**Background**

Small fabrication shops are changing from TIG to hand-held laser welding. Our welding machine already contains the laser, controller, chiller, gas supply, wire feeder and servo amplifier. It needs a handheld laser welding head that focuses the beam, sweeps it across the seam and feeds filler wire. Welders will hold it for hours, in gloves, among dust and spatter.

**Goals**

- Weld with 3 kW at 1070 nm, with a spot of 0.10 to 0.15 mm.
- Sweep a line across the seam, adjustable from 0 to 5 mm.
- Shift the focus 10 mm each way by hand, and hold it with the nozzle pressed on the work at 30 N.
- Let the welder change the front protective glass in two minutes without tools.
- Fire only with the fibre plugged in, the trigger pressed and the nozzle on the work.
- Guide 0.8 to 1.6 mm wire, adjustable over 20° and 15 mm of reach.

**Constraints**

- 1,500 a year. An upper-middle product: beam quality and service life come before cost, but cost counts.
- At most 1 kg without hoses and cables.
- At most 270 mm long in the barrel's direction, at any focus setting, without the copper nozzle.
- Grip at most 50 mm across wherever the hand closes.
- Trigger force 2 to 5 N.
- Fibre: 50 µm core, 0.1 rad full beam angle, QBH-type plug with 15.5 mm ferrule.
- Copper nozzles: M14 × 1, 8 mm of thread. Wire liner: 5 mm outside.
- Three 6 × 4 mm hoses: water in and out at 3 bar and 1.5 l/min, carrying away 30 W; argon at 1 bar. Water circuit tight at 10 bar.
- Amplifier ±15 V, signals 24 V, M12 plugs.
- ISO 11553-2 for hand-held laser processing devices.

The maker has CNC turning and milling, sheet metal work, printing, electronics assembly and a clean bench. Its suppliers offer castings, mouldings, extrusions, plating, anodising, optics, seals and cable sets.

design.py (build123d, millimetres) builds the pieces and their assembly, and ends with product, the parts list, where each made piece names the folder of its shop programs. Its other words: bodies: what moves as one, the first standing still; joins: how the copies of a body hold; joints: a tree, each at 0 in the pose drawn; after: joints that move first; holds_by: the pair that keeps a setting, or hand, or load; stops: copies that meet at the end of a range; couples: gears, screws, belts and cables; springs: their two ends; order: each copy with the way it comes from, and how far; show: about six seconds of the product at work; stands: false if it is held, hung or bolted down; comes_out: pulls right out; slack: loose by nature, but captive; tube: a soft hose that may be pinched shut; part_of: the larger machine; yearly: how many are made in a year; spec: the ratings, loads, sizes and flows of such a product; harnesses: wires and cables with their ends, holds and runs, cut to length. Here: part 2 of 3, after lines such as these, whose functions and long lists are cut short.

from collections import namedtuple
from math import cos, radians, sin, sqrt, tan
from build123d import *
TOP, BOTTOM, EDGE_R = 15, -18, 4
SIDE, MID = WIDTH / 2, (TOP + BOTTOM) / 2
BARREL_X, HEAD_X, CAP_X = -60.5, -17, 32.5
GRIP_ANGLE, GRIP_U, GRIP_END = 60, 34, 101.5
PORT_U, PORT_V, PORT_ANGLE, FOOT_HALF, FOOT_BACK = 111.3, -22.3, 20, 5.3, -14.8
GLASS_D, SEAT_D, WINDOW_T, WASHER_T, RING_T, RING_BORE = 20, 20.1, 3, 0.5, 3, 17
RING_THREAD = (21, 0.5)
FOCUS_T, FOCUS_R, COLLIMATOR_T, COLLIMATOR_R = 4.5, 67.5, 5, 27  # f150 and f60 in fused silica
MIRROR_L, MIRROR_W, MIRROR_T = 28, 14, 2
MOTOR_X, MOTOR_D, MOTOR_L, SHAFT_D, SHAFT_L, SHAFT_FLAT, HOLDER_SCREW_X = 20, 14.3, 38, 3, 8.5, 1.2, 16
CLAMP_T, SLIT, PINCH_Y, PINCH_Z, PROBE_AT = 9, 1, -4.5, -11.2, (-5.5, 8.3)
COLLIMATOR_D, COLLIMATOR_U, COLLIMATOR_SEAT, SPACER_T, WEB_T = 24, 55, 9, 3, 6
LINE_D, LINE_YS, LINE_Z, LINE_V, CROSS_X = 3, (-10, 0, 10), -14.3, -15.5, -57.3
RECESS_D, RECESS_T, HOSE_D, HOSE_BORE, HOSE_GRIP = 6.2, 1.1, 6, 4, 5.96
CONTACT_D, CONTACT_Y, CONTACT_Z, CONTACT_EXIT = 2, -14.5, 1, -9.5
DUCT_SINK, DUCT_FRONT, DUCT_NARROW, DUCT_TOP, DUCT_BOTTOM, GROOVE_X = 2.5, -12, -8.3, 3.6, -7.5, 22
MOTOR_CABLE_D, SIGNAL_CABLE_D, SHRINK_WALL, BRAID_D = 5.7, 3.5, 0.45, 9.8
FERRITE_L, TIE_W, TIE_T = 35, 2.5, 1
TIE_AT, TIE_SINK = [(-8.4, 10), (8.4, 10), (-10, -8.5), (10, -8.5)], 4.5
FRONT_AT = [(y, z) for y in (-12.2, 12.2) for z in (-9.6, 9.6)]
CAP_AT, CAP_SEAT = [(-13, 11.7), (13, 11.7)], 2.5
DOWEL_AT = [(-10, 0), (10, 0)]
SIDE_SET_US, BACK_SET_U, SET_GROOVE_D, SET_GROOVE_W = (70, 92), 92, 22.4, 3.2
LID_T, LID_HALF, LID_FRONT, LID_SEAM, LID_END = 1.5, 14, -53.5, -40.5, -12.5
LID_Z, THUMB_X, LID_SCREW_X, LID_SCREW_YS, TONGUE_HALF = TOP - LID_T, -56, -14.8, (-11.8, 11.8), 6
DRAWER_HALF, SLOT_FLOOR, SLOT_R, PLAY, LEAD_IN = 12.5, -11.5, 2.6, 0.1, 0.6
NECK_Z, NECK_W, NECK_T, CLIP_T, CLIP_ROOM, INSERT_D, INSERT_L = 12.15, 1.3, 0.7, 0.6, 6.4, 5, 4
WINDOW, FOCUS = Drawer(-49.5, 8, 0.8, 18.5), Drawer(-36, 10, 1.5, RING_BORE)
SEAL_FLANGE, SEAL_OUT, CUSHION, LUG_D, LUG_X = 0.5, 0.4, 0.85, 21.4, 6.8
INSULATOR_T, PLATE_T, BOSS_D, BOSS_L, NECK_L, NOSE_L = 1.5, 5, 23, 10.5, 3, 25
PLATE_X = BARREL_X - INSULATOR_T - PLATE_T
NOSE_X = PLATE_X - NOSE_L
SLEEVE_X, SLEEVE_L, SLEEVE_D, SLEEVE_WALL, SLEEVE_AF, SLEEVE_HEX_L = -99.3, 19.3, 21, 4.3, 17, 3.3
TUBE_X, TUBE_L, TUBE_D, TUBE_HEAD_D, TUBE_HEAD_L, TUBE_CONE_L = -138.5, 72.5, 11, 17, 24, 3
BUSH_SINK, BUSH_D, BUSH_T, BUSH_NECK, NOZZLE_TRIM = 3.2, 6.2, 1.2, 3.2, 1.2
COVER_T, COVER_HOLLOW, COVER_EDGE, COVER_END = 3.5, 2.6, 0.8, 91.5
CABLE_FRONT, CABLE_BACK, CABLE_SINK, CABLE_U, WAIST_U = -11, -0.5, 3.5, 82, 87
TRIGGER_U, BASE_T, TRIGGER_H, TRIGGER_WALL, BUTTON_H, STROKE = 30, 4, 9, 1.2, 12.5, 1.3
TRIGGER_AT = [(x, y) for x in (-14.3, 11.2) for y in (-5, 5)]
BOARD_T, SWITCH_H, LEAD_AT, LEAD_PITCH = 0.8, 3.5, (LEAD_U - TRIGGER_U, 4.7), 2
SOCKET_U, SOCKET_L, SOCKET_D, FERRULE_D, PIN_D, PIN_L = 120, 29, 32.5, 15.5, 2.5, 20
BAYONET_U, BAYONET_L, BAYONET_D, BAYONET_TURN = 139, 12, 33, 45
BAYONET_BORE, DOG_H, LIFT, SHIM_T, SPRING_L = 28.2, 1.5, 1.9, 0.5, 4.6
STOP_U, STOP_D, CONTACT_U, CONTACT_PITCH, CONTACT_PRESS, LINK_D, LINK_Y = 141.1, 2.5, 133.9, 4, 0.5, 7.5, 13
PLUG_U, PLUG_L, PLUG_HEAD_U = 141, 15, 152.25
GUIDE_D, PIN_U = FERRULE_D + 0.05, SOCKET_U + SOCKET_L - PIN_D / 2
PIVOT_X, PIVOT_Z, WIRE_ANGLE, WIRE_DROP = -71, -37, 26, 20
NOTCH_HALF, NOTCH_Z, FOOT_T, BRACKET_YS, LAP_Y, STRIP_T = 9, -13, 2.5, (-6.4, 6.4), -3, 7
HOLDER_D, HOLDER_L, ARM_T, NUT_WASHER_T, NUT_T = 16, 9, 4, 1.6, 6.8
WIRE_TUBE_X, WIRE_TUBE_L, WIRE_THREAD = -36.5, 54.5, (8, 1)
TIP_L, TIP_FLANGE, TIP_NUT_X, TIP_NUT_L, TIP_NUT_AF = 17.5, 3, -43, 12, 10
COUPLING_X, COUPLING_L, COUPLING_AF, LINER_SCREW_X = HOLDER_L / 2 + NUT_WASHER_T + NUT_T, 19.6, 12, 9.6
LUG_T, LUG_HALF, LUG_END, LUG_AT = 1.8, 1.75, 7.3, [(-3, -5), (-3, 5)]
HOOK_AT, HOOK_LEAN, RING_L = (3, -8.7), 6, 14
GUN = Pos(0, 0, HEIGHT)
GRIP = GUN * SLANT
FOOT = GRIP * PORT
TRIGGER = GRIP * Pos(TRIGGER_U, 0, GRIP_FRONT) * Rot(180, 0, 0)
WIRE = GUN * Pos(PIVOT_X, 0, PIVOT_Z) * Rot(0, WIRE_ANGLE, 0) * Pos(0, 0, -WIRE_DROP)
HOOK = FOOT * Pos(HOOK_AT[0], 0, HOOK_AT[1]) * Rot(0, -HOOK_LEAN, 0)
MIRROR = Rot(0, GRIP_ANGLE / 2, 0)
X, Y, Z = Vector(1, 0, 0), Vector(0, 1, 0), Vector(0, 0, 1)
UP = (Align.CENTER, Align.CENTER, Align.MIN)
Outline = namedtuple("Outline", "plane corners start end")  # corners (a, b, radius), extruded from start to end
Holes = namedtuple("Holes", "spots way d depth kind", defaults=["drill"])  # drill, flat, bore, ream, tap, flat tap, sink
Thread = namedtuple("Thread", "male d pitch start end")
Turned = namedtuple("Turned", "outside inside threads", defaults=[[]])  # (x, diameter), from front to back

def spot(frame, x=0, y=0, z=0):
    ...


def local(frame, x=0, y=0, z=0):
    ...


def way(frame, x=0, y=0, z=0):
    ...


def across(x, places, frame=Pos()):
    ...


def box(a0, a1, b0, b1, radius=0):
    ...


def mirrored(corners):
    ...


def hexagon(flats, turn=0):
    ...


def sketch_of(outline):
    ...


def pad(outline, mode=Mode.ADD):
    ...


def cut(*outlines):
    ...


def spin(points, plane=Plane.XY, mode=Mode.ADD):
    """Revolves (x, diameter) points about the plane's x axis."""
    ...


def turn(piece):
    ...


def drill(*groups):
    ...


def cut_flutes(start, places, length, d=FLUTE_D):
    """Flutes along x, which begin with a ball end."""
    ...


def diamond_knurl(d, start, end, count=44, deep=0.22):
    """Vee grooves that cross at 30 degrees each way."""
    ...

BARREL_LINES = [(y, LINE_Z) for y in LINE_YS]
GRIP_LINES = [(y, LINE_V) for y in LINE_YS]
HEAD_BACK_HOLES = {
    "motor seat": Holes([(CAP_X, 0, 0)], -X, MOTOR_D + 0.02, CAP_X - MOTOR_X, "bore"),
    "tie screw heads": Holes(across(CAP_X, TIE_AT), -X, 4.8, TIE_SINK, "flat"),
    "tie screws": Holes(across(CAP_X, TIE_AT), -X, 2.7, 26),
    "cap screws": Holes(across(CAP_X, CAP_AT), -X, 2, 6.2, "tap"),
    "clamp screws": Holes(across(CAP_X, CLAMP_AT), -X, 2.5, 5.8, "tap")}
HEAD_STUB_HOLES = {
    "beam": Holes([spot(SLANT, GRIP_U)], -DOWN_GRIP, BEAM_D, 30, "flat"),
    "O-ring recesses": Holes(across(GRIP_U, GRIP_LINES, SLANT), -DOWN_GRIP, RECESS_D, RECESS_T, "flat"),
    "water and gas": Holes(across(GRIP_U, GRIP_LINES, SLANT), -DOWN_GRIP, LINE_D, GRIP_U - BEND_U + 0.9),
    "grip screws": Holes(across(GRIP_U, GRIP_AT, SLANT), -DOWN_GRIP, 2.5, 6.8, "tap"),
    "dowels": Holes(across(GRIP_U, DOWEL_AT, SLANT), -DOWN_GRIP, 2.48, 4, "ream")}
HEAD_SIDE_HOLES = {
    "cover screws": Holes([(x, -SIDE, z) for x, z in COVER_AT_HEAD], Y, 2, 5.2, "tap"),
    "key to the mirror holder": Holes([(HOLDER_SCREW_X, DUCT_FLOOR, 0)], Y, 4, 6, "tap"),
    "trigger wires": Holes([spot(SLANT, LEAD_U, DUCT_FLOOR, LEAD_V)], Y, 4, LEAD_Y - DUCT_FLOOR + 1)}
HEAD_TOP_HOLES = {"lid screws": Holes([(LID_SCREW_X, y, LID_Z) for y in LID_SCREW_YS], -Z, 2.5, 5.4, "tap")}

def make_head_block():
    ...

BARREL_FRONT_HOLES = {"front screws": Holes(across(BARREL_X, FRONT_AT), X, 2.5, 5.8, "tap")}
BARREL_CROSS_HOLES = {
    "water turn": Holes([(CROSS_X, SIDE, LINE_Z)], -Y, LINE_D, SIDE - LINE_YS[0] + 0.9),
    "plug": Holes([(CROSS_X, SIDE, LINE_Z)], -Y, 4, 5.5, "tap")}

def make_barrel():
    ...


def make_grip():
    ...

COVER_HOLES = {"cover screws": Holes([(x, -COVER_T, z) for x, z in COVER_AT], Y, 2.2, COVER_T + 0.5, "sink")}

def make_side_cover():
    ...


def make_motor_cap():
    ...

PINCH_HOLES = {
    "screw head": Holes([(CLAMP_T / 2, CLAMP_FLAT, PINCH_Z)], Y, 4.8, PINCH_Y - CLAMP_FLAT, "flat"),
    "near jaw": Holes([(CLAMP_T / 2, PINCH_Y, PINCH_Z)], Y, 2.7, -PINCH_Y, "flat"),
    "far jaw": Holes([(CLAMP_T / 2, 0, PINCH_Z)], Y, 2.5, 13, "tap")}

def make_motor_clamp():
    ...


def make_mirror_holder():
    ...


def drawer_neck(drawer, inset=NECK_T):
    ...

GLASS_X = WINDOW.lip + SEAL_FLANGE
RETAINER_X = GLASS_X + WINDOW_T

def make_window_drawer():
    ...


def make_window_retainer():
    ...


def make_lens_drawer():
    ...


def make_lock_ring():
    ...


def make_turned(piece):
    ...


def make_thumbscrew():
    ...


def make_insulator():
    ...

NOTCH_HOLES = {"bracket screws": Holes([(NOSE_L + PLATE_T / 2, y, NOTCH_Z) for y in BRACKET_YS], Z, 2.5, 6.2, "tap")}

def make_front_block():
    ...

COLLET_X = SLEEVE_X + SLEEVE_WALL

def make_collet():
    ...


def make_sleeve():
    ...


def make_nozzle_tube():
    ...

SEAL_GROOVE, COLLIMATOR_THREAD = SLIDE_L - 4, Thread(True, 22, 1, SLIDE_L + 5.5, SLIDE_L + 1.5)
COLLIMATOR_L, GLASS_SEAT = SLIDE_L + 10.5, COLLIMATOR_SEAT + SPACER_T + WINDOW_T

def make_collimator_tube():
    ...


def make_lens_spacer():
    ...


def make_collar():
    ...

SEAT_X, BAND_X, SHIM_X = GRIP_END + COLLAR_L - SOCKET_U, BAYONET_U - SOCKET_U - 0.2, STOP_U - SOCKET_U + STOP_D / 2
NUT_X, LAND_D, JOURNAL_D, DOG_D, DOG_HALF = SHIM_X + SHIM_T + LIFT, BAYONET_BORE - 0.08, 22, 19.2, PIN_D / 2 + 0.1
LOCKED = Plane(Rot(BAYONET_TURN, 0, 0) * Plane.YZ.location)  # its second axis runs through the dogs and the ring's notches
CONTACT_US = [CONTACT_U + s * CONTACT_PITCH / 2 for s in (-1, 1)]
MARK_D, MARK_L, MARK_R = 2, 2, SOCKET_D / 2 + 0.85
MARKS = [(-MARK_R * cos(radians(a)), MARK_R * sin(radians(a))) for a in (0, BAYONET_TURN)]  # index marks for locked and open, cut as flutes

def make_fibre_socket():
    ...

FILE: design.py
# Spring nut: it backs the wave spring, guides the ring and ends its lift
SKIRT_D, SKIRT_L, SPRING_NUT_L = 23, SPRING_L - LIFT, SPRING_L - LIFT + 1.2
SPRING_NUT = Turned([(0, SKIRT_D), (SKIRT_L, SKIRT_D), (SKIRT_L, LAND_D), (SPRING_NUT_L, LAND_D)],
                    [(0, RING_THREAD[0]), (SPRING_NUT_L, RING_THREAD[0])], [Thread(False, *RING_THREAD, 0, SPRING_NUT_L)])
NUT_SLOT = Outline(Plane.YZ, box(-16, 16, -0.75, 0.75), SPRING_NUT_L - 0.6, SPRING_NUT_L)


def make_spring_nut():
    with BuildPart() as nut:
        turn(SPRING_NUT)
        cut(NUT_SLOT)
    return nut.part


# Bayonet ring: the spring bears on its two screws and pulls its end wall onto the plug's pins, which hold it level with the socket's face
# Turned to lock, its notches click down over the dogs; it must be lifted before it turns back
BAYONET_DEEP, KNURL_AT, KNURL_END, NOTCH_R = SOCKET_U + SOCKET_L - BAYONET_U, 3.8, BAYONET_L - 1, PIN_L / 2 + 0.4
BAYONET = Turned([(0, SOCKET_D), (KNURL_AT - 0.4, SOCKET_D), (KNURL_AT, BAYONET_D), (KNURL_END, BAYONET_D), (BAYONET_L, BAYONET_D - 2)],
                 [(0, BAYONET_BORE), (BAYONET_DEEP, BAYONET_BORE), (BAYONET_DEEP, FERRULE_D + 0.25), (BAYONET_L, FERRULE_D + 0.25)])
NOTCHES = Outline(LOCKED, box(-DOG_HALF - 0.1, DOG_HALF + 0.1, -NOTCH_R, NOTCH_R, 1.1), BAYONET_DEEP, BAYONET_L)
BAYONET_HOLES = {side: Holes([X * (STOP_U - BAYONET_U) + s * SOCKET_D / 2], -s, STOP_D, 3.2, "tap") for side, s in (("back", Z), ("front", -Z))}


def make_bayonet_ring():
    with BuildPart() as ring:
        turn(BAYONET)
        diamond_knurl(BAYONET_D, KNURL_AT, KNURL_END)
        cut(NOTCHES)
        cut_flutes(MARK_L, MARKS[:1], -MARK_L - 1, MARK_D)
        drill(*BAYONET_HOLES.values())
    return ring.part


# Dust plug: its O-ring sits on a step, outside the ring's notches
PLUG_D, PLUG_HEAD = FERRULE_D - 0.03, PLUG_HEAD_U - PLUG_U
PLUG = Turned([(0, PLUG_D - 1.2), (1, PLUG_D), (PLUG_HEAD - 0.9, PLUG_D), (PLUG_HEAD - 0.9, 20.2), (PLUG_HEAD, 20.2), (PLUG_HEAD, 23.5),
               (PLUG_L - 1.4, 23.5), (PLUG_L - 1, 22.7), (PLUG_L - 1, 20), (PLUG_L, 19.4)], [])
PLUG_HOLES = {"cross pin": Holes([(PIN_U - PLUG_U, 0, PLUG_D / 2)], -Z, PIN_D - 0.02, PLUG_D + 0.5, "ream")}


def make_dust_plug():
    with BuildPart() as plug:
        turn(PLUG)
        drill(*PLUG_HOLES.values())
    return plug.part


# Trigger housing, with z out of the grip's front: it keeps the button in and clamps the board
TRIGGER_BASE = Outline(Plane.XY, box(-17, 14, -10, 10, 2), 0, BASE_T)
TRIGGER_BOSS, BOSS_TAPER = Outline(Plane.XY, box(-8.1, 8.1, -8.1, 8.1, 3), BASE_T, TRIGGER_H), 10
TRIGGER_ROOMS = {
    "board": Outline(Plane.XY, box(-12, 7, -7, 7, 1.6), 0, BOARD_T),
    "wires": Outline(Plane.XY, box(-11.2, 0, -6.1, 6.1, 1.6), 0, 2.8),
    "button flange": Outline(Plane.XY, box(-6.1, 6.1, -6.1, 6.1, 1.6), 0, TRIGGER_H - TRIGGER_WALL),
    "button": Outline(Plane.XY, box(-5.6, 5.6, -5.1, 5.1, 2.1), 0, TRIGGER_H)}
TRIGGER_HOLES = {"screws": Holes([(x, y, BASE_T) for x, y in TRIGGER_AT], -Z, 2.2, BASE_T + 0.5, "sink")}


def make_trigger_housing():
    with BuildPart() as housing:
        pad(TRIGGER_BASE)
        chamfer(housing.faces().sort_by(Axis.Z)[-1].edges(), 0.5)
        with BuildSketch(Plane.XY.offset(BASE_T)):
            half, _, radius = TRIGGER_BOSS.corners[2]
            RectangleRounded(2 * half, 2 * half, radius)
        extrude(amount=TRIGGER_H - BASE_T, taper=BOSS_TAPER)
        cut(*TRIGGER_ROOMS.values())
        drill(*TRIGGER_HOLES.values())
    return housing.part


BUTTON_Z = BOARD_T + SWITCH_H + STROKE
BUTTON_FLANGE = Outline(Plane.XY, box(-6, 6, -6, 6, 2), BUTTON_Z, TRIGGER_H - TRIGGER_WALL)
BUTTON_KEY = Outline(Plane.XY, box(-5.5, 5.5, -5, 5, 2), BUTTON_FLANGE.end, BUTTON_H)
STEM_SEAT = Holes([(0, 0, BUTTON_Z)], Z, 2.9, 2, "flat")


def make_button():
    with BuildPart() as button:
        pad(BUTTON_FLANGE)
        pad(BUTTON_KEY)
        chamfer(button.faces().sort_by(Axis.Z)[-1].edges(), 0.5)
        drill(STEM_SEAT)
    return button.part


BOARD = Outline(Plane.XY, box(-11.8, 6.8, -6.8, 6.8, 1.6), 0, BOARD_T)


def make_trigger_board():
    with BuildPart() as board:
        pad(BOARD)
    return board.part


# Wire bracket, with the pivot on the origin
EYE_R, STRIP_X, BRACKET_TOP = HOLDER_L / 2, PLATE_X - PIVOT_X, NOTCH_Z - PIVOT_Z
BRACKET_SIDE = Outline(Plane.XZ, [
    (STRIP_X, BRACKET_TOP, 0), (STRIP_X, EYE_R, 3.1), (-EYE_R, EYE_R, EYE_R - 0.1), (-EYE_R, -EYE_R, EYE_R - 0.1),
    (STRIP_X + PLATE_T, -EYE_R, 8), (STRIP_X + PLATE_T, BRACKET_TOP, 0)], -LAP_Y - STRIP_T, -LAP_Y)
BRACKET_FOOT = Outline(Plane.XZ, box(STRIP_X, STRIP_X + PLATE_T, BRACKET_TOP - FOOT_T, BRACKET_TOP), 0.1 - NOTCH_HALF, NOTCH_HALF - 0.1)
BRACKET_HOLES = {
    "pivot": Holes([(0, LAP_Y, 0)], Y, 3, STRIP_T + 1, "tap"),
    "relief": Holes([(0, LAP_Y, 0)], Y, 6.5, 0.3, "flat"),  # the lap grips at its rim
    "foot": Holes([(STRIP_X + PLATE_T / 2, y, BRACKET_TOP) for y in BRACKET_YS], -Z, 2.7, FOOT_T + 0.3)}


def make_wire_bracket():
    with BuildPart() as bracket:
        pad(BRACKET_SIDE)
        pad(BRACKET_FOOT)
        drill(*BRACKET_HOLES.values())
    return bracket.part


# Swivel holder, of laminate: it insulates the wire's metal parts from the live bracket
SWIVEL_SIDE = Outline(Plane.XZ, [(-EYE_R, -HOLDER_D, 0), (EYE_R, -HOLDER_D, 0), (EYE_R, WIRE_DROP + EYE_R, EYE_R - 0.1),
                                 (-EYE_R, WIRE_DROP + EYE_R, EYE_R - 0.1)], -HOLDER_D, HOLDER_D)
SWIVEL_HOLES = {
    "wire tube": Holes([(EYE_R, 0, 0)], -X, 8.1, HOLDER_L + 0.5),
    "pivot": Holes([(0, LAP_Y - ARM_T, WIRE_DROP)], Y, 3.2, ARM_T + 0.5)}


def swivel_end():
    with BuildSketch(Plane.YZ.offset(-HOLDER_L / 2), mode=Mode.PRIVATE) as end:
        Circle(HOLDER_D / 2)
        with Locations((LAP_Y, 0)):
            Rectangle(ARM_T, WIRE_DROP + EYE_R, align=(Align.MAX, Align.MIN))
        fillet(end.vertices().filter_by_position(Axis.Y, 1, HOLDER_D / 2), 2.1)
    return end.sketch


def make_swivel_holder():
    with BuildPart() as holder:
        extrude(swivel_end(), HOLDER_L)
        pad(SWIVEL_SIDE, Mode.INTERSECT)
        drill(*SWIVEL_HOLES.values())
    return holder.part


WIRE_TUBE = Turned([(0, 6.6), (0.7, 8), (WIRE_TUBE_L - 0.7, 8), (WIRE_TUBE_L, 6.6)], [(0, 3), (WIRE_TUBE_L, 3)],
                   [Thread(True, *WIRE_THREAD, 0, WIRE_TUBE_L)])


def make_wire_tube():
    return make_turned(WIRE_TUBE)


# Wire tip: passes wire to 1.6 mm, and has a funnel where the wire comes in
TIP = Turned([(0, 2.9), (0.3, 3.4), (5, 3.4), (7, 4.2), (TIP_L - TIP_FLANGE, 4.2), (TIP_L - TIP_FLANGE, 6.6), (TIP_L, 6.6)],
             [(0, 1.8), (TIP_L - 0.7, 1.8), (TIP_L, 3.2)])


def make_wire_tip():
    return make_turned(TIP)


def make_hexagonal(piece, flats, holes={}):
    with BuildPart() as part:
        turn(piece)
        pad(Outline(Plane.YZ, hexagon(flats), 0, piece.outside[-1][0]), Mode.INTERSECT)
        drill(*holes.values())
    return part.part


TIP_SEAT = WIRE_TUBE_X - TIP_FLANGE - TIP_NUT_X
TIP_NUT = Turned([(0, 7.3), (4, 9.8), (4.6, 11.6), (TIP_NUT_L - 0.5, 11.6), (TIP_NUT_L, 9.8)],
                 [(0, 4.3), (TIP_SEAT, 4.3), (TIP_SEAT, 7), (TIP_SEAT + 1.5, 7), (TIP_SEAT + 1.5, 8), (TIP_NUT_L, 8)],
                 [Thread(False, *WIRE_THREAD, TIP_NUT_L, TIP_SEAT + 1.5)])


def make_tip_nut():
    return make_hexagonal(TIP_NUT, TIP_NUT_AF)


# Liner coupling: a 5 mm liner end goes in through the nut, which squeezes a gland ring onto it, and the side screw holds it
LINER_WAY = Vector(0, -cos(radians(30)), sin(radians(30)))
COUPLING = Turned([(0, 11.8), (0.6, 13.9), (COUPLING_L - 0.6, 13.9), (COUPLING_L, 11.8), (COUPLING_L, 8.6), (COUPLING_L + 1.5, 8.6),
                   (COUPLING_L + 1.5, 10), (COUPLING_L + 5.8, 10), (COUPLING_L + 6.5, 8.6)],
                  [(0, 8), (6.7, 8), (6.7, 7), (8.2, 7), (8.2, 5.1), (COUPLING_L + 6.5, 5.1)],
                  [Thread(False, *WIRE_THREAD, 0, 6.7), Thread(True, 10, 1, COUPLING_L + 6.5, COUPLING_L + 1.5)])
COUPLING_HOLES = {"liner screw": Holes([X * LINER_SCREW_X + LINER_WAY * COUPLING_AF / 2], -LINER_WAY, 4, 5.3, "tap")}


def make_liner_coupling():
    return make_hexagonal(COUPLING, COUPLING_AF, COUPLING_HOLES)


LINER_NUT = Turned([(0, 11.8), (0.6, 13.9), (6.8, 13.9), (7.4, 11.8), (13.5, 10.6)],
                   [(0, 10), (8, 10), (8, 9), (9.5, 9), (9.5, 5.5), (13.5, 5.5)], [Thread(False, 10, 1, 0, 8)])


def make_liner_nut():
    return make_hexagonal(LINER_NUT, COUPLING_AF)


LUG_FLANGE = Outline(Plane.XY, mirrored([(-6, 8, 1), (0, 8, 1), (0, LUG_HALF, 1.6), (LUG_END, LUG_HALF, 0.5)]), -FOOT_HALF - LUG_T, -FOOT_HALF)
LUG_WEB = Outline(Plane.XY, box(-4.7, LUG_END, -LUG_HALF, LUG_HALF, 0.5), -11.8, -FOOT_HALF)
LUG_HOLES = {
    "screws": Holes([(x, y, LUG_FLANGE.start) for x, y in LUG_AT], Z, 2.2, LUG_T + 0.3, "sink"),
    "hook": Holes([(HOOK_AT[0], -LUG_HALF, HOOK_AT[1])], Y, 2.5, 2 * LUG_HALF + 0.5)}


def make_hook_lug():
    with BuildPart() as lug:
        pad(LUG_FLANGE)
        pad(LUG_WEB)
        drill(*LUG_HOLES.values())
    return lug.part


# Bought parts
AXIS_Z = Plane((0, 0, 0), x_dir=Z, z_dir=Y)
HEADS = {"ISO4762": lambda d: [(0, {2: 3.8, 2.5: 4.5}[d]), (d, {2: 3.8, 2.5: 4.5}[d])],
         "ISO7380": lambda d: [(0, 4.7), (0.2, 4.7), (0.9, 3.7), (1.4, 1.9)],
         "ISO7045": lambda d: [(0, 5.6), (1, 5.6), (1.9, 4.7), (2.4, 3.2)]}


def make_screw(name):
    standard, size = name.split(" M")
    d, length = map(float, size.split("x"))
    head = {"ISO10642": [(-0.62 * d, d), (0, 2.24 * d)], "ISO4026": [(0, d)]}.get(standard) or [(0, d), *HEADS[standard](d)]
    with BuildPart() as screw:
        spin([(-length, 0), (-length, 0.77 * d), (0.12 * d - length, d), *head, (head[-1][0], 0)], AXIS_Z)
        with BuildSketch(Plane.XY.offset(head[-1][0])):
            if standard == "ISO7045":
                with PolarLocations(0, 2, 0, 180):
                    Rectangle(d, 0.25 * d)
            else:
                RegularPolygon(d * (0.25 if standard == "ISO4026" else 0.35), 6, major_radius=False)
        extrude(amount=-0.45 * d, mode=Mode.SUBTRACT)
    return screw.part


def make_ring(outside, bore, length):
    with BuildPart() as ring:
        spin([(0, bore), (0, outside), (length, outside), (length, bore)], AXIS_Z)
    return ring.part


def make_pin(length):
    with BuildPart() as pin:
        Cylinder(PIN_D / 2, length, align=UP)
        chamfer(pin.edges().filter_by(GeomType.CIRCLE), 0.25)
    return pin.part


def make_o_ring(bore, cord):
    with BuildPart() as ring:
        Torus((bore + cord) / 2, cord / 2)
    return ring.part


def make_neck_seal(drawer):
    """An O-ring of 1 mm cord, stretched round the drawer's neck."""
    with BuildPart() as ring:
        path = sketch_of(drawer_neck(drawer, (NECK_T - PLAY) / 2)._replace(start=NECK_Z)).wire()
        with BuildSketch(Plane(path @ 0, z_dir=path % 0)):
            Circle(0.5)
        sweep(path=path)
    return ring.part


def make_window_seal():
    """The PTFE jacket, open toward the gas, with its lip free; the spring inside it is left out."""
    body = WINDOW.bore - 0.1
    return make_turned(Turned([(-SEAL_OUT, body - 1), (0.1, body), (WINDOW.lip, body), (WINDOW.lip, GLASS_D), (GLASS_X, GLASS_D)],
                              [(-SEAL_OUT, 16.2), (0, 15.2), (0.2, 15.2), (0.2, 17.2), (WINDOW.lip, 17.2), (WINDOW.lip, 15.2), (GLASS_X, 15.2)]))


def make_clip():
    with BuildPart() as clip:
        spin([(0, 2.3), (0, 6), (CLIP_T, 6), (CLIP_T, 2.3)], AXIS_Z)
        cut(Outline(Plane.XY, box(0, 4, -0.95, 0.95), 0, CLIP_T))
    return clip.part


def make_nut():
    with BuildPart() as nut:
        spin([(0, 8), (0, 13), (0.6, 15.1), (NUT_T - 0.6, 15.1), (NUT_T, 13), (NUT_T, 8)], AXIS_Z)
        pad(Outline(Plane.XY, hexagon(13), 0, NUT_T), Mode.INTERSECT)
    return nut.part


def glass_edge(thick, radius):
    """How far from a lens's flat face its washer bears."""
    return thick - radius + sqrt(radius ** 2 - (RING_BORE / 2) ** 2)


def make_lens(thick, radius):
    with BuildPart() as lens:
        spin([(0, 0), (0, GLASS_D - 0.3), (0.15, GLASS_D), (thick, GLASS_D), (thick, 0)], AXIS_Z)
        with Locations((0, 0, thick - radius)):
            Sphere(radius, mode=Mode.INTERSECT)
    return lens.part


def make_mirror():
    with BuildPart() as mirror:
        Box(MIRROR_L, MIRROR_W, MIRROR_T, align=UP)
        chamfer(mirror.edges().filter_by(Axis.Z), 5)
    return mirror.part


def make_motor():
    """Its back carries a JST GH socket of eight poles."""
    with BuildPart() as motor:
        turn(Turned([(0, MOTOR_D), (MOTOR_L, MOTOR_D)], [(0, SHAFT_D + 0.1), (12, SHAFT_D + 0.1), (12, 0), (MOTOR_L, 0)]))
        cut(Outline(Plane.YZ, box(-2.2, 2.2, -5.7, 5.7), MOTOR_L - 3, MOTOR_L))
    return motor.part


def make_motor_shaft():
    with BuildPart() as shaft:
        turn(Turned([(-SHAFT_L, SHAFT_D), (11.95, SHAFT_D)], []))
        cut(Outline(Plane.YZ, box(-SHAFT_D, -SHAFT_FLAT, -SHAFT_D, SHAFT_D), -SHAFT_L, -1))
    return shaft.part


def make_switch():
    with BuildPart() as switch:
        Box(6.5, 6, SWITCH_H, align=UP)
        drill(Holes([(0, 0, SWITCH_H)], -Z, 3.1, 2.5, "flat"))
    return switch.part


def knurl(d, start, length):
    with BuildSketch(Plane.YZ.offset(start), mode=Mode.PRIVATE) as grooves, PolarLocations(d / 2, round(2 * d)):
        Rectangle(0.5, 0.5, rotation=45)
    extrude(grooves.sketch, length, mode=Mode.SUBTRACT)


def make_hose_fitting():
    with BuildPart() as fitting:
        turn(Turned([(-5, 6), (0, 6), (0, 7.8), (3, 7.8), (3, 7), (3.8, 7), (4.2, 8.6), (11, 8.6), (11.5, 7.8)], [(-5, 3), (5, 3), (5, HOSE_GRIP), (11.5, HOSE_GRIP)]))
        pad(Outline(Plane.YZ, hexagon(8, 30), 0, 3))
        cut(Outline(Plane.YZ, hexagon(3), -5, 5))  # a key tightens it from inside
        knurl(8.6, 3.8, 7.7)
    return fitting.part


def make_union():
    """Push-in union for 6 mm tube, ISO 14743."""
    half = [(0, 13.5), (1.2, 13.5), (1.2, 9), (2.4, 9), (2.4, 13), (3.4, 14), (12, 14), (14, 10)]
    return make_turned(Turned(half + [(38 - x, d) for x, d in half[::-1]], [(0, HOSE_GRIP), (15, HOSE_GRIP), (15, 4.5), (23, 4.5), (23, HOSE_GRIP), (38, HOSE_GRIP)]))


def make_ferrite():
    with BuildPart() as ferrite:
        pad(Outline(Plane.YZ, box(-9, 9, -10, 10, 4), 0, FERRITE_L))
        chamfer(ferrite.faces().filter_by(Axis.X).edges(), 2.5)
        cut(Outline(Plane.XZ, box(7, 28, -2.5, 2.5), 8, 9), Outline(Plane.XZ, box(7, 28, -2.5, 2.5), -9, -8))
        drill(Holes([(0, 0, 0)], X, MOTOR_CABLE_D, FERRITE_L, "flat"))
    return ferrite.part


def make_cable_plug():
    return make_turned(Turned([(0, 8), (1, 9), (9, 10.5), (11, 13.5), (19, 13.5), (19, 13), (20, 13), (20, 14), (29, 14)], []))


def make_plug_nut(poles):
    """M12 plug to IEC 61076-2-101: four pins of 1 on a circle of 5, or twelve of 0.6."""
    # The key is left out, and the twelve-pole plug's pins are evenly spaced
    with BuildPart() as nut:
        turn(Turned([(0, 11), (1.5, 11), (1.5, 15), (5.5, 15), (5.5, 12), (14, 12)], [(0, 0), (5, 0), (5, 8.2), (14, 8.2)]))
        knurl(15, 1.5, 4)
        pins = PolarLocations(2.5, 4, 45).locations if poles == 4 else [*PolarLocations(1.1, 3).locations, *PolarLocations(2.9, 9).locations]
        with BuildSketch(Plane.YZ.offset(5)), Locations(*pins):
            Circle(0.5 if poles == 4 else 0.3)
        extrude(amount=6)
    return nut.part


# Cable sleeve: shrunk over both jackets, and filled by its adhesive. The cover squeezes it into its bed, and holds its wider end behind a waist
CABLE_W, SLEEVE_T = CABLE_BACK - CABLE_FRONT, MOTOR_CABLE_D + 2 * SHRINK_WALL
CABLE_Y, CABLE_V = (CABLE_SINK - COVER_HOLLOW) / 2 - SIDE, CABLE_BACK - SLEEVE_T / 2
CABLE_PITCH = CABLE_W - SLEEVE_T / 2 - SHRINK_WALL - SIGNAL_CABLE_D / 2
SLEEVE_BENDS = [  # length; degrees that the motor cable then heads off the grip's side and toward its front, and that the signal cable has ridden up on it
    (5, 8, 3, 0), (5, 16, 6, 0), (5, 24, 9, 0), (8, 13, 16, 0), (9, 2, 21, 0), (16, 2, 23, 15), (16, 2, 27, 35), (15, 5, 42, 55)]


def sleeve_places():
    """Along the motor cable: straight in the bed, then from bend to bend."""
    places = [Pos(u, CABLE_Y, CABLE_V) for u in (CABLE_U, WAIST_U - 2, WAIST_U, COVER_END - 2)]
    for length, off, ahead, ride in SLEEVE_BENDS:
        places.append(Pos(spot(places[-1], length / 2)) * Rot(0, ahead, 0) * Rot(0, 0, -off) * Rot(-ride, 0, 0) * Pos(length / 2))
    return places


SLEEVE_AT = sleeve_places()


def make_cable_sleeve():
    with BuildPart() as sleeve:
        for place in SLEEVE_AT:
            wide = CABLE_BACK - DUCT_FRONT if place.position.X < WAIST_U else CABLE_W
            with BuildSketch(place * Plane.YZ.location), Locations((0, (SLEEVE_T - wide) / 2)):
                SlotOverall(wide, SLEEVE_T, rotation=90)
        loft(ruled=True)
        for d, beside in ((MOTOR_CABLE_D, 0), (SIGNAL_CABLE_D, CABLE_PITCH)):
            with BuildLine():
                Spline([spot(place, z=-beside) for place in SLEEVE_AT], tangents=[X, way(SLEEVE_AT[-1], x=1)])
            with BuildSketch(SLEEVE_AT[0] * Plane.YZ.location), Locations((0, -beside)):
                Circle(d / 2)
            sweep(mode=Mode.SUBTRACT)
    return sleeve.part


def make_coil_tie():
    """Drawn tight round the four turns of the braid, with its tail cut off."""
    with BuildPart() as tie:
        half = BRAID_D + TIE_T
        pad(Outline(Plane.YZ, box(-half, half, -half, half, BRAID_D / 2 + TIE_T), -TIE_W / 2, TIE_W / 2))
        pad(Outline(Plane.YZ, box(-5, 0, BRAID_D, BRAID_D + 4, 0.8), -2.3, 2.3))
        cut(Outline(Plane.YZ, box(-BRAID_D, BRAID_D, -BRAID_D, BRAID_D, BRAID_D / 2), -TIE_W, TIE_W))
    return tie.part


def wire_loop(start, length, width, wire):
    with BuildLine(mode=Mode.PRIVATE) as path:
        FilletPolyline(*[c[:2] for c in box(start - length, start, -width / 2, width / 2)], close=True, radius=2.5)
    with BuildSketch(Plane(path.line @ 0, z_dir=path.line % 0), mode=Mode.PRIVATE) as section:
        Circle(wire / 2)
    sweep(section.sketch, path.line)


def make_hook_ring():
    with BuildPart() as ring:
        wire_loop(0, RING_L, 10, 1.6)
    return ring.part


def make_snap_hook():
    with BuildPart() as hook:
        pad(Outline(Plane.XZ, box(-5.5, 2.3, -2.3, 2.3, 2.2), -1.2, 1.2))
        wire_loop(-4.5, 8, 6.5, 2.8)
        drill(Holes([(0, -2, 0)], Y, 2.2, 4, "flat"))
    return hook.part


def make_label(on_cover):
    """A blank tamper seal, from the cover over its edge onto the body."""
    with BuildPart() as label:
        with BuildSketch(Plane.XY):
            under = [(-on_cover, -COVER_T), (0, -COVER_T), (4.5, 0), (29 - on_cover, 0)]
            Polygon(*under, *[(x + 0.05 * (0 < k < 3), y - 0.1) for k, (x, y) in enumerate(under)][::-1], align=None)
        extrude(amount=5, both=True)
        with BuildSketch(Plane.XZ), Locations((14.5 - on_cover, 0)):
            SlotOverall(29, 9.9)
        extrude(amount=COVER_T + 1, mode=Mode.INTERSECT)
    return label.part


# Hoses and cables as they are coiled (x, y, z from the mirror); the ends carry unions and plugs
UNION_AT = [((12, -16, -150), (29, -16, -178)), ((25, -30, -182), (19, -30, -219)), ((-8, 22, -97), (24, 22, -114))]
HOSES = [[(42, -10, -145), (37, -6, -181), (14, 0, -225), (-40, 4, -258), (-96, 4, -258), (-140, 0, -226), (-156, -2, -178), (-142, -8, -127),
          (-97, -12, -99), (-44, -15, -106), (-9, -16, -126)],
         [(41, 0, -145), (34, 4, -180), (10, 18, -216), (-34, 22, -238), (-81, 22, -232), (-118, 22, -195), (-127, 22, -144), (-105, 20, -98),
          (-66, 19, -77), (-29, 11, -81), (6, 0, -103), (23, -21, -141)],
         [(44, 10, -143), (40, 10, -181), (17, 11, -228), (-39, 12, -265), (-101, 12, -263), (-144, 10, -229), (-159, 8, -176), (-142, 8, -118),
          (-85, 10, -80), (-39, 17, -84)]]
FERRITE_AT = (47.5, -27, -178), (35.5, -27, -211)
COIL_TIE = GUN * Pos(-120, -2, -222) * Rot(0, 52, 0)
SHRINK = [(14, -18, -242), (-4, -15, -251), (-28, -14, -255), (-77, -12, -257)]
BRAID = [[(-105, -10, -244)],  # between its four passes through the tie
         [(-143, -6, -191), (-132, -3, -138), (-85, 0, -108), (-27, 12, -113), (10, 15, -160), (-2, -5, -218), (-53, -8, -246), (-96, -2, -245)],
         [(-137, 9, -194), (-123, 9, -148), (-75, 12, -120), (-29, 14, -130), (-5, 9, -174), (-23, 4, -213), (-57, -3, -235), (-95, -7, -234)],
         [(-126, -9, -194), (-116, -11, -150), (-81, -12, -127), (-42, -13, -134), (-10, -10, -173), (-16, 0, -220), (-53, 8, -241), (-97, 5, -234)],
         [(-127, 2, -194)]]
TAIL = [(-120, 2, -162), (-82, 2, -137), (-50, -1, -128)]
PLUG_AT = [((-14, 2, -131), (28, 4, -142)), ((-19, -21, -137), (7, -21, -171))]


def lying(start, end):
    """The place of a piece whose x runs from start toward end."""
    along = (Vector(end) - Vector(start)).normalized()
    return GUN * Plane(start, x_dir=along, z_dir=along.cross(Y)).location


def make_hose(k):
    """From the floor of its fitting to the floor of its union."""
    fitting, union = FOOT * Pos(0, LINE_YS[k], 0), lying(*UNION_AT[k])
    with BuildLine() as route:
        Line(local(fitting, 5), local(fitting, 12))
        Spline(local(fitting, 12), *HOSES[k], local(union, -1), tangents=[way(fitting, x=1), way(union, x=1)], tangent_scalars=[1, 1])
        Line(local(union, -1), local(union, 15))
    path = route.wire()
    ends = [Plane(path @ t, z_dir=path % t) * (Circle(HOSE_D / 2) - Circle(HOSE_BORE / 2)).face() for t in (0, 1)]
    return Solid(Shell(ends + [wall for rim in ends[0].wires() for wall in Shell.sweep(rim, path).faces()])).fix()


def facing(frame, at, toward):
    """The place of a standard part whose z points that way."""
    return frame * Plane(at, z_dir=toward).location


def screws(frame, holes, under=0):
    """A place for a screw in each hole, with its origin so far outside the hole's mouth."""
    return [facing(frame, Vector(p) - holes.way * under, -holes.way) for p in holes.spots]


SCREWS = {
    "Tie screw": "ISO4762 M2.5x50", "Grip screw": "ISO4762 M2.5x12", "Front screw": "ISO7380 M2.5x10", "Cap screw": "ISO4762 M2x8",
    "Clamp screw": "ISO4762 M2.5x14", "Pinch screw": "ISO4762 M2.5x12", "Bracket screw": "ISO4762 M2.5x8", "Cover screw": "ISO10642 M2x8",
    "Short cover screw": "ISO10642 M2x6", "Trigger screw": "ISO10642 M2x8", "Lug screw": "ISO10642 M2x6", "Lid screw": "ISO7380 M2.5x6",
    "Pivot screw": "ISO7045 M3x10", "Mirror screw": "ISO4026 M2x3", "Collimator screw": "ISO4026 M3x4", "Stop screw": "ISO4026 M2.5x4",
    "Liner screw": "ISO4026 M4x4", "Water plug": "ISO4026 M4x4", "Key plug": "ISO4026 M4x4"}
SPRING_U, LINK_OUT, CONTACT_TAIL = SOCKET_U + SHIM_X + SHIM_T, LINK_Y + 0.8, BARREL_X + 8.5

if __name__ == "__main__":
    screw = {name: make_screw(size) for name, size in SCREWS.items()}
    lock_ring, fitting, union, nut = make_lock_ring(), make_hose_fitting(), make_union(), make_nut()
    window = make_turned(Turned([(0, GLASS_D - 0.3), (0.15, GLASS_D), (WINDOW_T, GLASS_D)], []))
    washer, nut_washer, line_seal = make_ring(GLASS_D, RING_BORE, WASHER_T), make_ring(16, 8.4, NUT_WASHER_T), make_o_ring(3, 1.5)
    bush = make_turned(Turned([(-BUSH_T, BUSH_D), (0, BUSH_D), (0, BUSH_NECK), (1.7, BUSH_NECK)], [(-BUSH_T, 2.6), (1.7, 2.6)]))
    dowel, cross_pin, front_washer = make_pin(8), make_pin(PIN_L), make_ring(5, 2.7, 0.5)
    tip = FERRULE_D / 2 - CONTACT_PRESS
    plunger = make_turned(Turned([(tip, 0.3), (tip + 0.6, 1.5), (tip + 1.1, 1.5), (tip + 1.1, 2.45), (LINK_Y, 2.45), (LINK_Y, 1), (LINK_OUT, 1)], []))
    contact_cap = make_turned(Turned([(0, LINK_D - 0.05), (2.8, LINK_D - 0.05)], [(0, 6.6), (2, 6.6), (2, 0), (2.8, 0)]))
    cable_plug, motor_end, signal_end = make_cable_plug(), lying(*PLUG_AT[0]), lying(*PLUG_AT[1])
    lens_seat, collimator_seat = GUN * Pos(FOCUS.x + FOCUS.lip), GRIP * Pos(COLLIMATOR_U + COLLIMATOR_SEAT) * Rot(0, 0, 180)
    window_seats = [GUN * Pos(WINDOW.x + GLASS_X), GRIP * Pos(COLLIMATOR_U + GLASS_SEAT) * Rot(0, 0, 180)]
    glass_backs = [lens_seat * Pos(glass_edge(FOCUS_T, FOCUS_R)), collimator_seat * Pos(glass_edge(COLLIMATOR_T, COLLIMATOR_R))]
    under_head = INSULATOR_T + PLATE_T - BUSH_SINK + BUSH_T
    cover_screws = screws(GUN * Pos(0, -SIDE, 0), COVER_HOLES["cover screws"])
    assembly = Compound(children=[
        GUN * make_head_block(),  # Head block-1
        GUN * make_barrel(),  # Barrel-1
        GRIP * make_grip(),  # Grip-1
        GUN * Pos(0, -SIDE, 0) * make_side_cover(),  # Side cover-1
        GUN * Pos(CAP_X, 0, MID) * make_motor_cap(),  # Motor cap-1
        GUN * Pos(CAP_X) * make_motor_clamp(),  # Motor clamp-1
        GUN * Pos(MOTOR_X) * make_motor(),  # Galvanometer-1
        GUN * Pos(MOTOR_X) * make_motor_shaft(),  # Galvanometer rotor-1
        GUN * make_mirror_holder(),  # Mirror holder-1
        GUN * MIRROR * make_mirror(),  # Mirror-1
        GUN * Pos(CAP_X + CLAMP_T - 6, *PROBE_AT) * make_turned(Turned([(0, 3), (7, 3)], [])),  # Temperature probe-1
        GUN * Pos(WINDOW.x) * make_window_drawer(),  # Window drawer-1
        GUN * Pos(FOCUS.x) * make_lens_drawer(),  # Lens drawer-1
        GUN * Pos(THUMB_X, 0, TOP) * Rot(0, -90, 0) * make_thumbscrew(),  # Thumbscrew-1
        GUN * Pos(THUMB_X, 0, LID_Z + 0.03) * make_clip(),  # Thumbscrew clip-1
        GUN * Pos(THUMB_X, 0, LID_Z - 0.1 - INSERT_L) * make_ring(INSERT_D, 3, INSERT_L),  # Thread insert-1
        GUN * Pos(WINDOW.x) * make_neck_seal(WINDOW),  # Window drawer seal-1
        GUN * Pos(FOCUS.x) * make_neck_seal(FOCUS),  # Lens drawer seal-1
        *[seat * window for seat in window_seats],  # Protective window

        GUN * Pos(WINDOW.x + RETAINER_X) * make_window_retainer(),  # Window retainer-1
        facing(GUN, (WINDOW.x + RETAINER_X + CUSHION / 2, 0, 0), X) * make_o_ring(17, 1),  # Retainer cushion-1
        GRIP * Pos(COLLIMATOR_U + COLLIMATOR_SEAT) * make_lens_spacer(),  # Lens spacer-1
        facing(lens_seat, (0, 0, 0), X) * make_lens(FOCUS_T, FOCUS_R),  # Focusing lens-1
        facing(collimator_seat, (0, 0, 0), X) * make_lens(COLLIMATOR_T, COLLIMATOR_R),  # Collimating lens-1
        *[facing(back, (0, 0, 0), X) * washer for back in glass_backs],  # Glass washer
        *[back * Pos(WASHER_T) * lock_ring for back in glass_backs],  # Lock ring
        GUN * Pos(WINDOW.x) * make_window_seal(),  # Window seal-1
        GUN * Pos(BARREL_X - INSULATOR_T) * make_insulator(),  # Insulator-1
        facing(GUN, (BARREL_X - INSULATOR_T / 2, 0, 0), X) * make_o_ring(17, 2),  # Front seal-1
        GUN * Pos(BARREL_X - INSULATOR_T, CONTACT_Y, CONTACT_Z) * make_turned(Turned([(0, 0.9), (1, 0.9), (1, 1.95), (10, 1.95)], [])),  # Contact pin-1
        facing(GUN, (CONTACT_TAIL, CONTACT_Y, CONTACT_Z), X) * make_ring(1.95, 1.2, CONTACT_EXIT - CONTACT_TAIL - 0.5),  # Wire sleeve-1
        GUN * Pos(NOSE_X) * make_front_block(),  # Front block-1
        *[GUN * Pos(PLATE_X + BUSH_SINK, y, z) * bush for y, z in FRONT_AT],  # Insulating bush
        GUN * Pos(COLLET_X) * make_collet(),  # Collet-1
        GUN * Pos(SLEEVE_X) * make_sleeve(),  # Collet sleeve-1
        GUN * Pos(TUBE_X) * make_nozzle_tube(),  # Nozzle tube-1
        GRIP * Pos(COLLIMATOR_U) * make_collimator_tube(),  # Collimator tube-1
        facing(GRIP, (COLLIMATOR_U + SEAL_GROOVE, 0, 0), X) * make_o_ring(21, 1.5),  # Collimator seal-1
        GRIP * Pos(GRIP_END) * make_collar(),  # Collar-1
        GRIP * Pos(SOCKET_U) * make_fibre_socket(),  # Fibre socket-1
        *[GRIP * Pos(u) * Rot(0, 0, 90) * plunger for u in CONTACT_US],  # Interlock contact
        GRIP * Pos(CONTACT_U, LINK_Y) * Rot(0, 0, 90) * contact_cap,  # Contact cap-1
        facing(GRIP, (SPRING_U - SHIM_T, 0, 0), X) * make_ring(28, JOURNAL_D + 0.1, SHIM_T),  # Thrust washer-1
        facing(GRIP, (SPRING_U, 0, 0), X) * make_ring(28, SKIRT_D + 0.4, SPRING_L),  # Lock spring-1
        GRIP * Pos(SOCKET_U + NUT_X) * make_spring_nut(),  # Spring nut-1
        GRIP * Pos(BAYONET_U) * make_bayonet_ring(),  # Bayonet ring-1
        GRIP * Pos(PLUG_U) * make_dust_plug(),  # Dust plug-1
        GRIP * Pos(PIN_U, 0, -PIN_L / 2) * cross_pin,  # Cross pin-1
        facing(GRIP, ((BAYONET_U + BAYONET_L + PLUG_HEAD_U) / 2, 0, 0), X) * make_o_ring(20, 1.5),  # Dust seal-1
        TRIGGER * make_trigger_housing(),  # Trigger housing-1
        TRIGGER * make_button(),  # Trigger button-1
        TRIGGER * make_trigger_board(),  # Trigger board-1
        TRIGGER * Pos(0, 0, BOARD_T) * make_switch(),  # Trigger switch-1
        TRIGGER * Pos(0, 0, BUTTON_Z) * Rot(0, 90, 0) * make_turned(Turned([(-2, 3), (2.4, 3)], [])),  # Switch plunger-1
        GUN * Pos(PIVOT_X, 0, PIVOT_Z) * make_wire_bracket(),  # Wire bracket-1
        WIRE * make_swivel_holder(),  # Swivel holder-1
        WIRE * Pos(WIRE_TUBE_X) * make_wire_tube(),  # Wire tube-1
        WIRE * Pos(WIRE_TUBE_X - TIP_L) * make_wire_tip(),  # Wire tip-1
        WIRE * Pos(TIP_NUT_X) * make_tip_nut(),  # Tip nut-1
        WIRE * Pos(COUPLING_X) * make_liner_coupling(),  # Liner coupling-1
        WIRE * Pos(COUPLING_X + COUPLING_L) * make_liner_nut(),  # Liner nut-1
        facing(WIRE, (COUPLING_X + COUPLING_L + 6.25, 0, 0), X) * make_ring(8.5, 5.1, 3.5),  # Liner gland-1
        *[facing(WIRE, s * HOLDER_L / 2, s) * nut_washer for s in (-X, X)],  # Guide washer
        *[WIRE * Plane(s * (COUPLING_X - NUT_T), x_dir=corner, z_dir=s).location * nut for s, corner in ((-X, Y), (X, Z))],  # Guide nut
        FOOT * make_hook_lug(),  # Hook lug-1
        HOOK * make_hook_ring(),  # Hook ring-1
        HOOK * Pos(-RING_L) * make_snap_hook(),  # Snap hook-1
        *[FOOT * Pos(0, y, 0) * fitting for y in LINE_YS],  # Hose fitting
        *[facing(GUN, p, X) * line_seal for p in across(HEAD_X + RECESS_T / 2, BARREL_LINES)],  # Passage seal
        *[facing(GRIP, p, X) * line_seal for p in across(GRIP_U - RECESS_T / 2, GRIP_LINES)],  # Passage seal
        *[facing(GRIP, p, X) * dowel for p in across(GRIP_U - 4, DOWEL_AT)],  # Dowel
        GUN * make_hose(0),  # Water supply hose-1
        GUN * make_hose(1),  # Gas hose-1
        GUN * make_hose(2),  # Water return hose-1
        *[lying(*ends) * union for ends in UNION_AT],  # Hose union
        GRIP * make_cable_sleeve(),  # Cable sleeve-1
        lying(*FERRITE_AT) * make_ferrite(),  # Ferrite-1
        COIL_TIE * make_coil_tie(),  # Coil tie-1
        motor_end * cable_plug,  # Motor plug-1
        motor_end * Pos(29) * make_plug_nut(12),  # Motor plug nut-1
        signal_end * cable_plug,  # Signal plug-1
        signal_end * Pos(29) * make_plug_nut(4),  # Signal plug nut-1
        GUN * Pos(-13 + COVER_EDGE, -SIDE, MID) * Rot(0, 180, 0) * make_label(13),  # Front tamper seal-1
        GUN * Pos(CAP_X - COVER_EDGE, -SIDE, MID) * make_label(18.7),  # Rear tamper seal-1
        *[p * screw["Tie screw"] for p in screws(GUN, HEAD_BACK_HOLES["tie screws"], -TIE_SINK)],  # Tie screw
        *[p * screw["Grip screw"] for p in screws(GUN, HEAD_STUB_HOLES["grip screws"], WEB_T)],  # Grip screw
        *[p * front_washer for p in screws(GUN, BARREL_FRONT_HOLES["front screws"], under_head)],  # Front washer
        *[p * screw["Front screw"] for p in screws(GUN, BARREL_FRONT_HOLES["front screws"], under_head + 0.5)],  # Front screw
        *[p * screw["Cap screw"] for p in screws(GUN, HEAD_BACK_HOLES["cap screws"], CAP_SEAT)],  # Cap screw
        *[p * screw["Clamp screw"] for p in screws(GUN, HEAD_BACK_HOLES["clamp screws"], CLAMP_T)],  # Clamp screw
        *[p * screw["Pinch screw"] for p in screws(GUN * Pos(CAP_X), PINCH_HOLES["near jaw"])],  # Pinch screw
        *[p * screw["Bracket screw"] for p in screws(GUN * Pos(NOSE_X), NOTCH_HOLES["bracket screws"], FOOT_T)],  # Bracket screw
        *[p * screw["Cover screw"] for p in cover_screws[:-2]],  # Cover screw
        *[p * screw["Short cover screw"] for p in cover_screws[-2:]],  # Short cover screw
        *[p * screw["Trigger screw"] for p in screws(TRIGGER, TRIGGER_HOLES["screws"])],  # Trigger screw
        *[p * screw["Lug screw"] for p in screws(FOOT, LUG_HOLES["screws"])],  # Lug screw
        *[p * screw["Lid screw"] for p in screws(GUN, HEAD_TOP_HOLES["lid screws"], LID_T)],  # Lid screw
        *[p * make_ring(7, 3.2, 0.5) for p in screws(WIRE, SWIVEL_HOLES["pivot"])],  # Pivot washer
        *[p * screw["Pivot screw"] for p in screws(WIRE, SWIVEL_HOLES["pivot"], 0.5)],  # Pivot screw
        facing(GUN, (HOLDER_SCREW_X, -SHAFT_FLAT - 3, 0), -Y) * screw["Mirror screw"],  # Mirror screw-1
        *[facing(GRIP, X * u + s * (SET_GROOVE_D / 2 + 4), s) * screw["Collimator screw"]
          for u, s in zip((*SIDE_SET_US, BACK_SET_U), (Y, Y, Z))],  # Collimator screw
        *[p * screw["Stop screw"] for holes in BAYONET_HOLES.values() for p in screws(GRIP * Pos(BAYONET_U), holes, -0.05)],  # Stop screw
        *[p * screw["Liner screw"] for p in screws(WIRE * Pos(COUPLING_X), COUPLING_HOLES["liner screw"])],  # Liner screw
        *[p * screw["Water plug"] for p in screws(GUN, BARREL_CROSS_HOLES["plug"], -0.8)],  # Water plug
        *[p * screw["Key plug"] for p in screws(GUN, HEAD_SIDE_HOLES["key to the mirror holder"])],  # Key plug
    ])


def made(material, finish, *threads):
    listed = [{"male": t.male, "d": t.d, "pitch": t.pitch, "from": [t.start, 0, 0], "to": [t.end, 0, 0]} for t in threads]
    return {"material": material, "finish": finish, **({"threads": listed} if threads else {})}


def bought(name, material, finish, grams, **more):
    return {"bought": name, "material": material, "finish": finish, "grams": grams, **more}


def copies(name, count, first=1):
    return [f"{name}-{k}" for k in range(first, first + count)]


def put(names, toward=None, travel=30, **more):
    names = [names if names[0] == "@" or names[-1].isdigit() else names + "-1"] if isinstance(names, str) else names
    return {"put": names, **({"from": toward, "travel": travel} if toward else {}), **more}


ALUMINIUM, STAINLESS, BRASS = ("aluminium 6061-T6", "aluminium"), ("stainless steel 303", "stainless steel"), ("brass C360", "nickel")
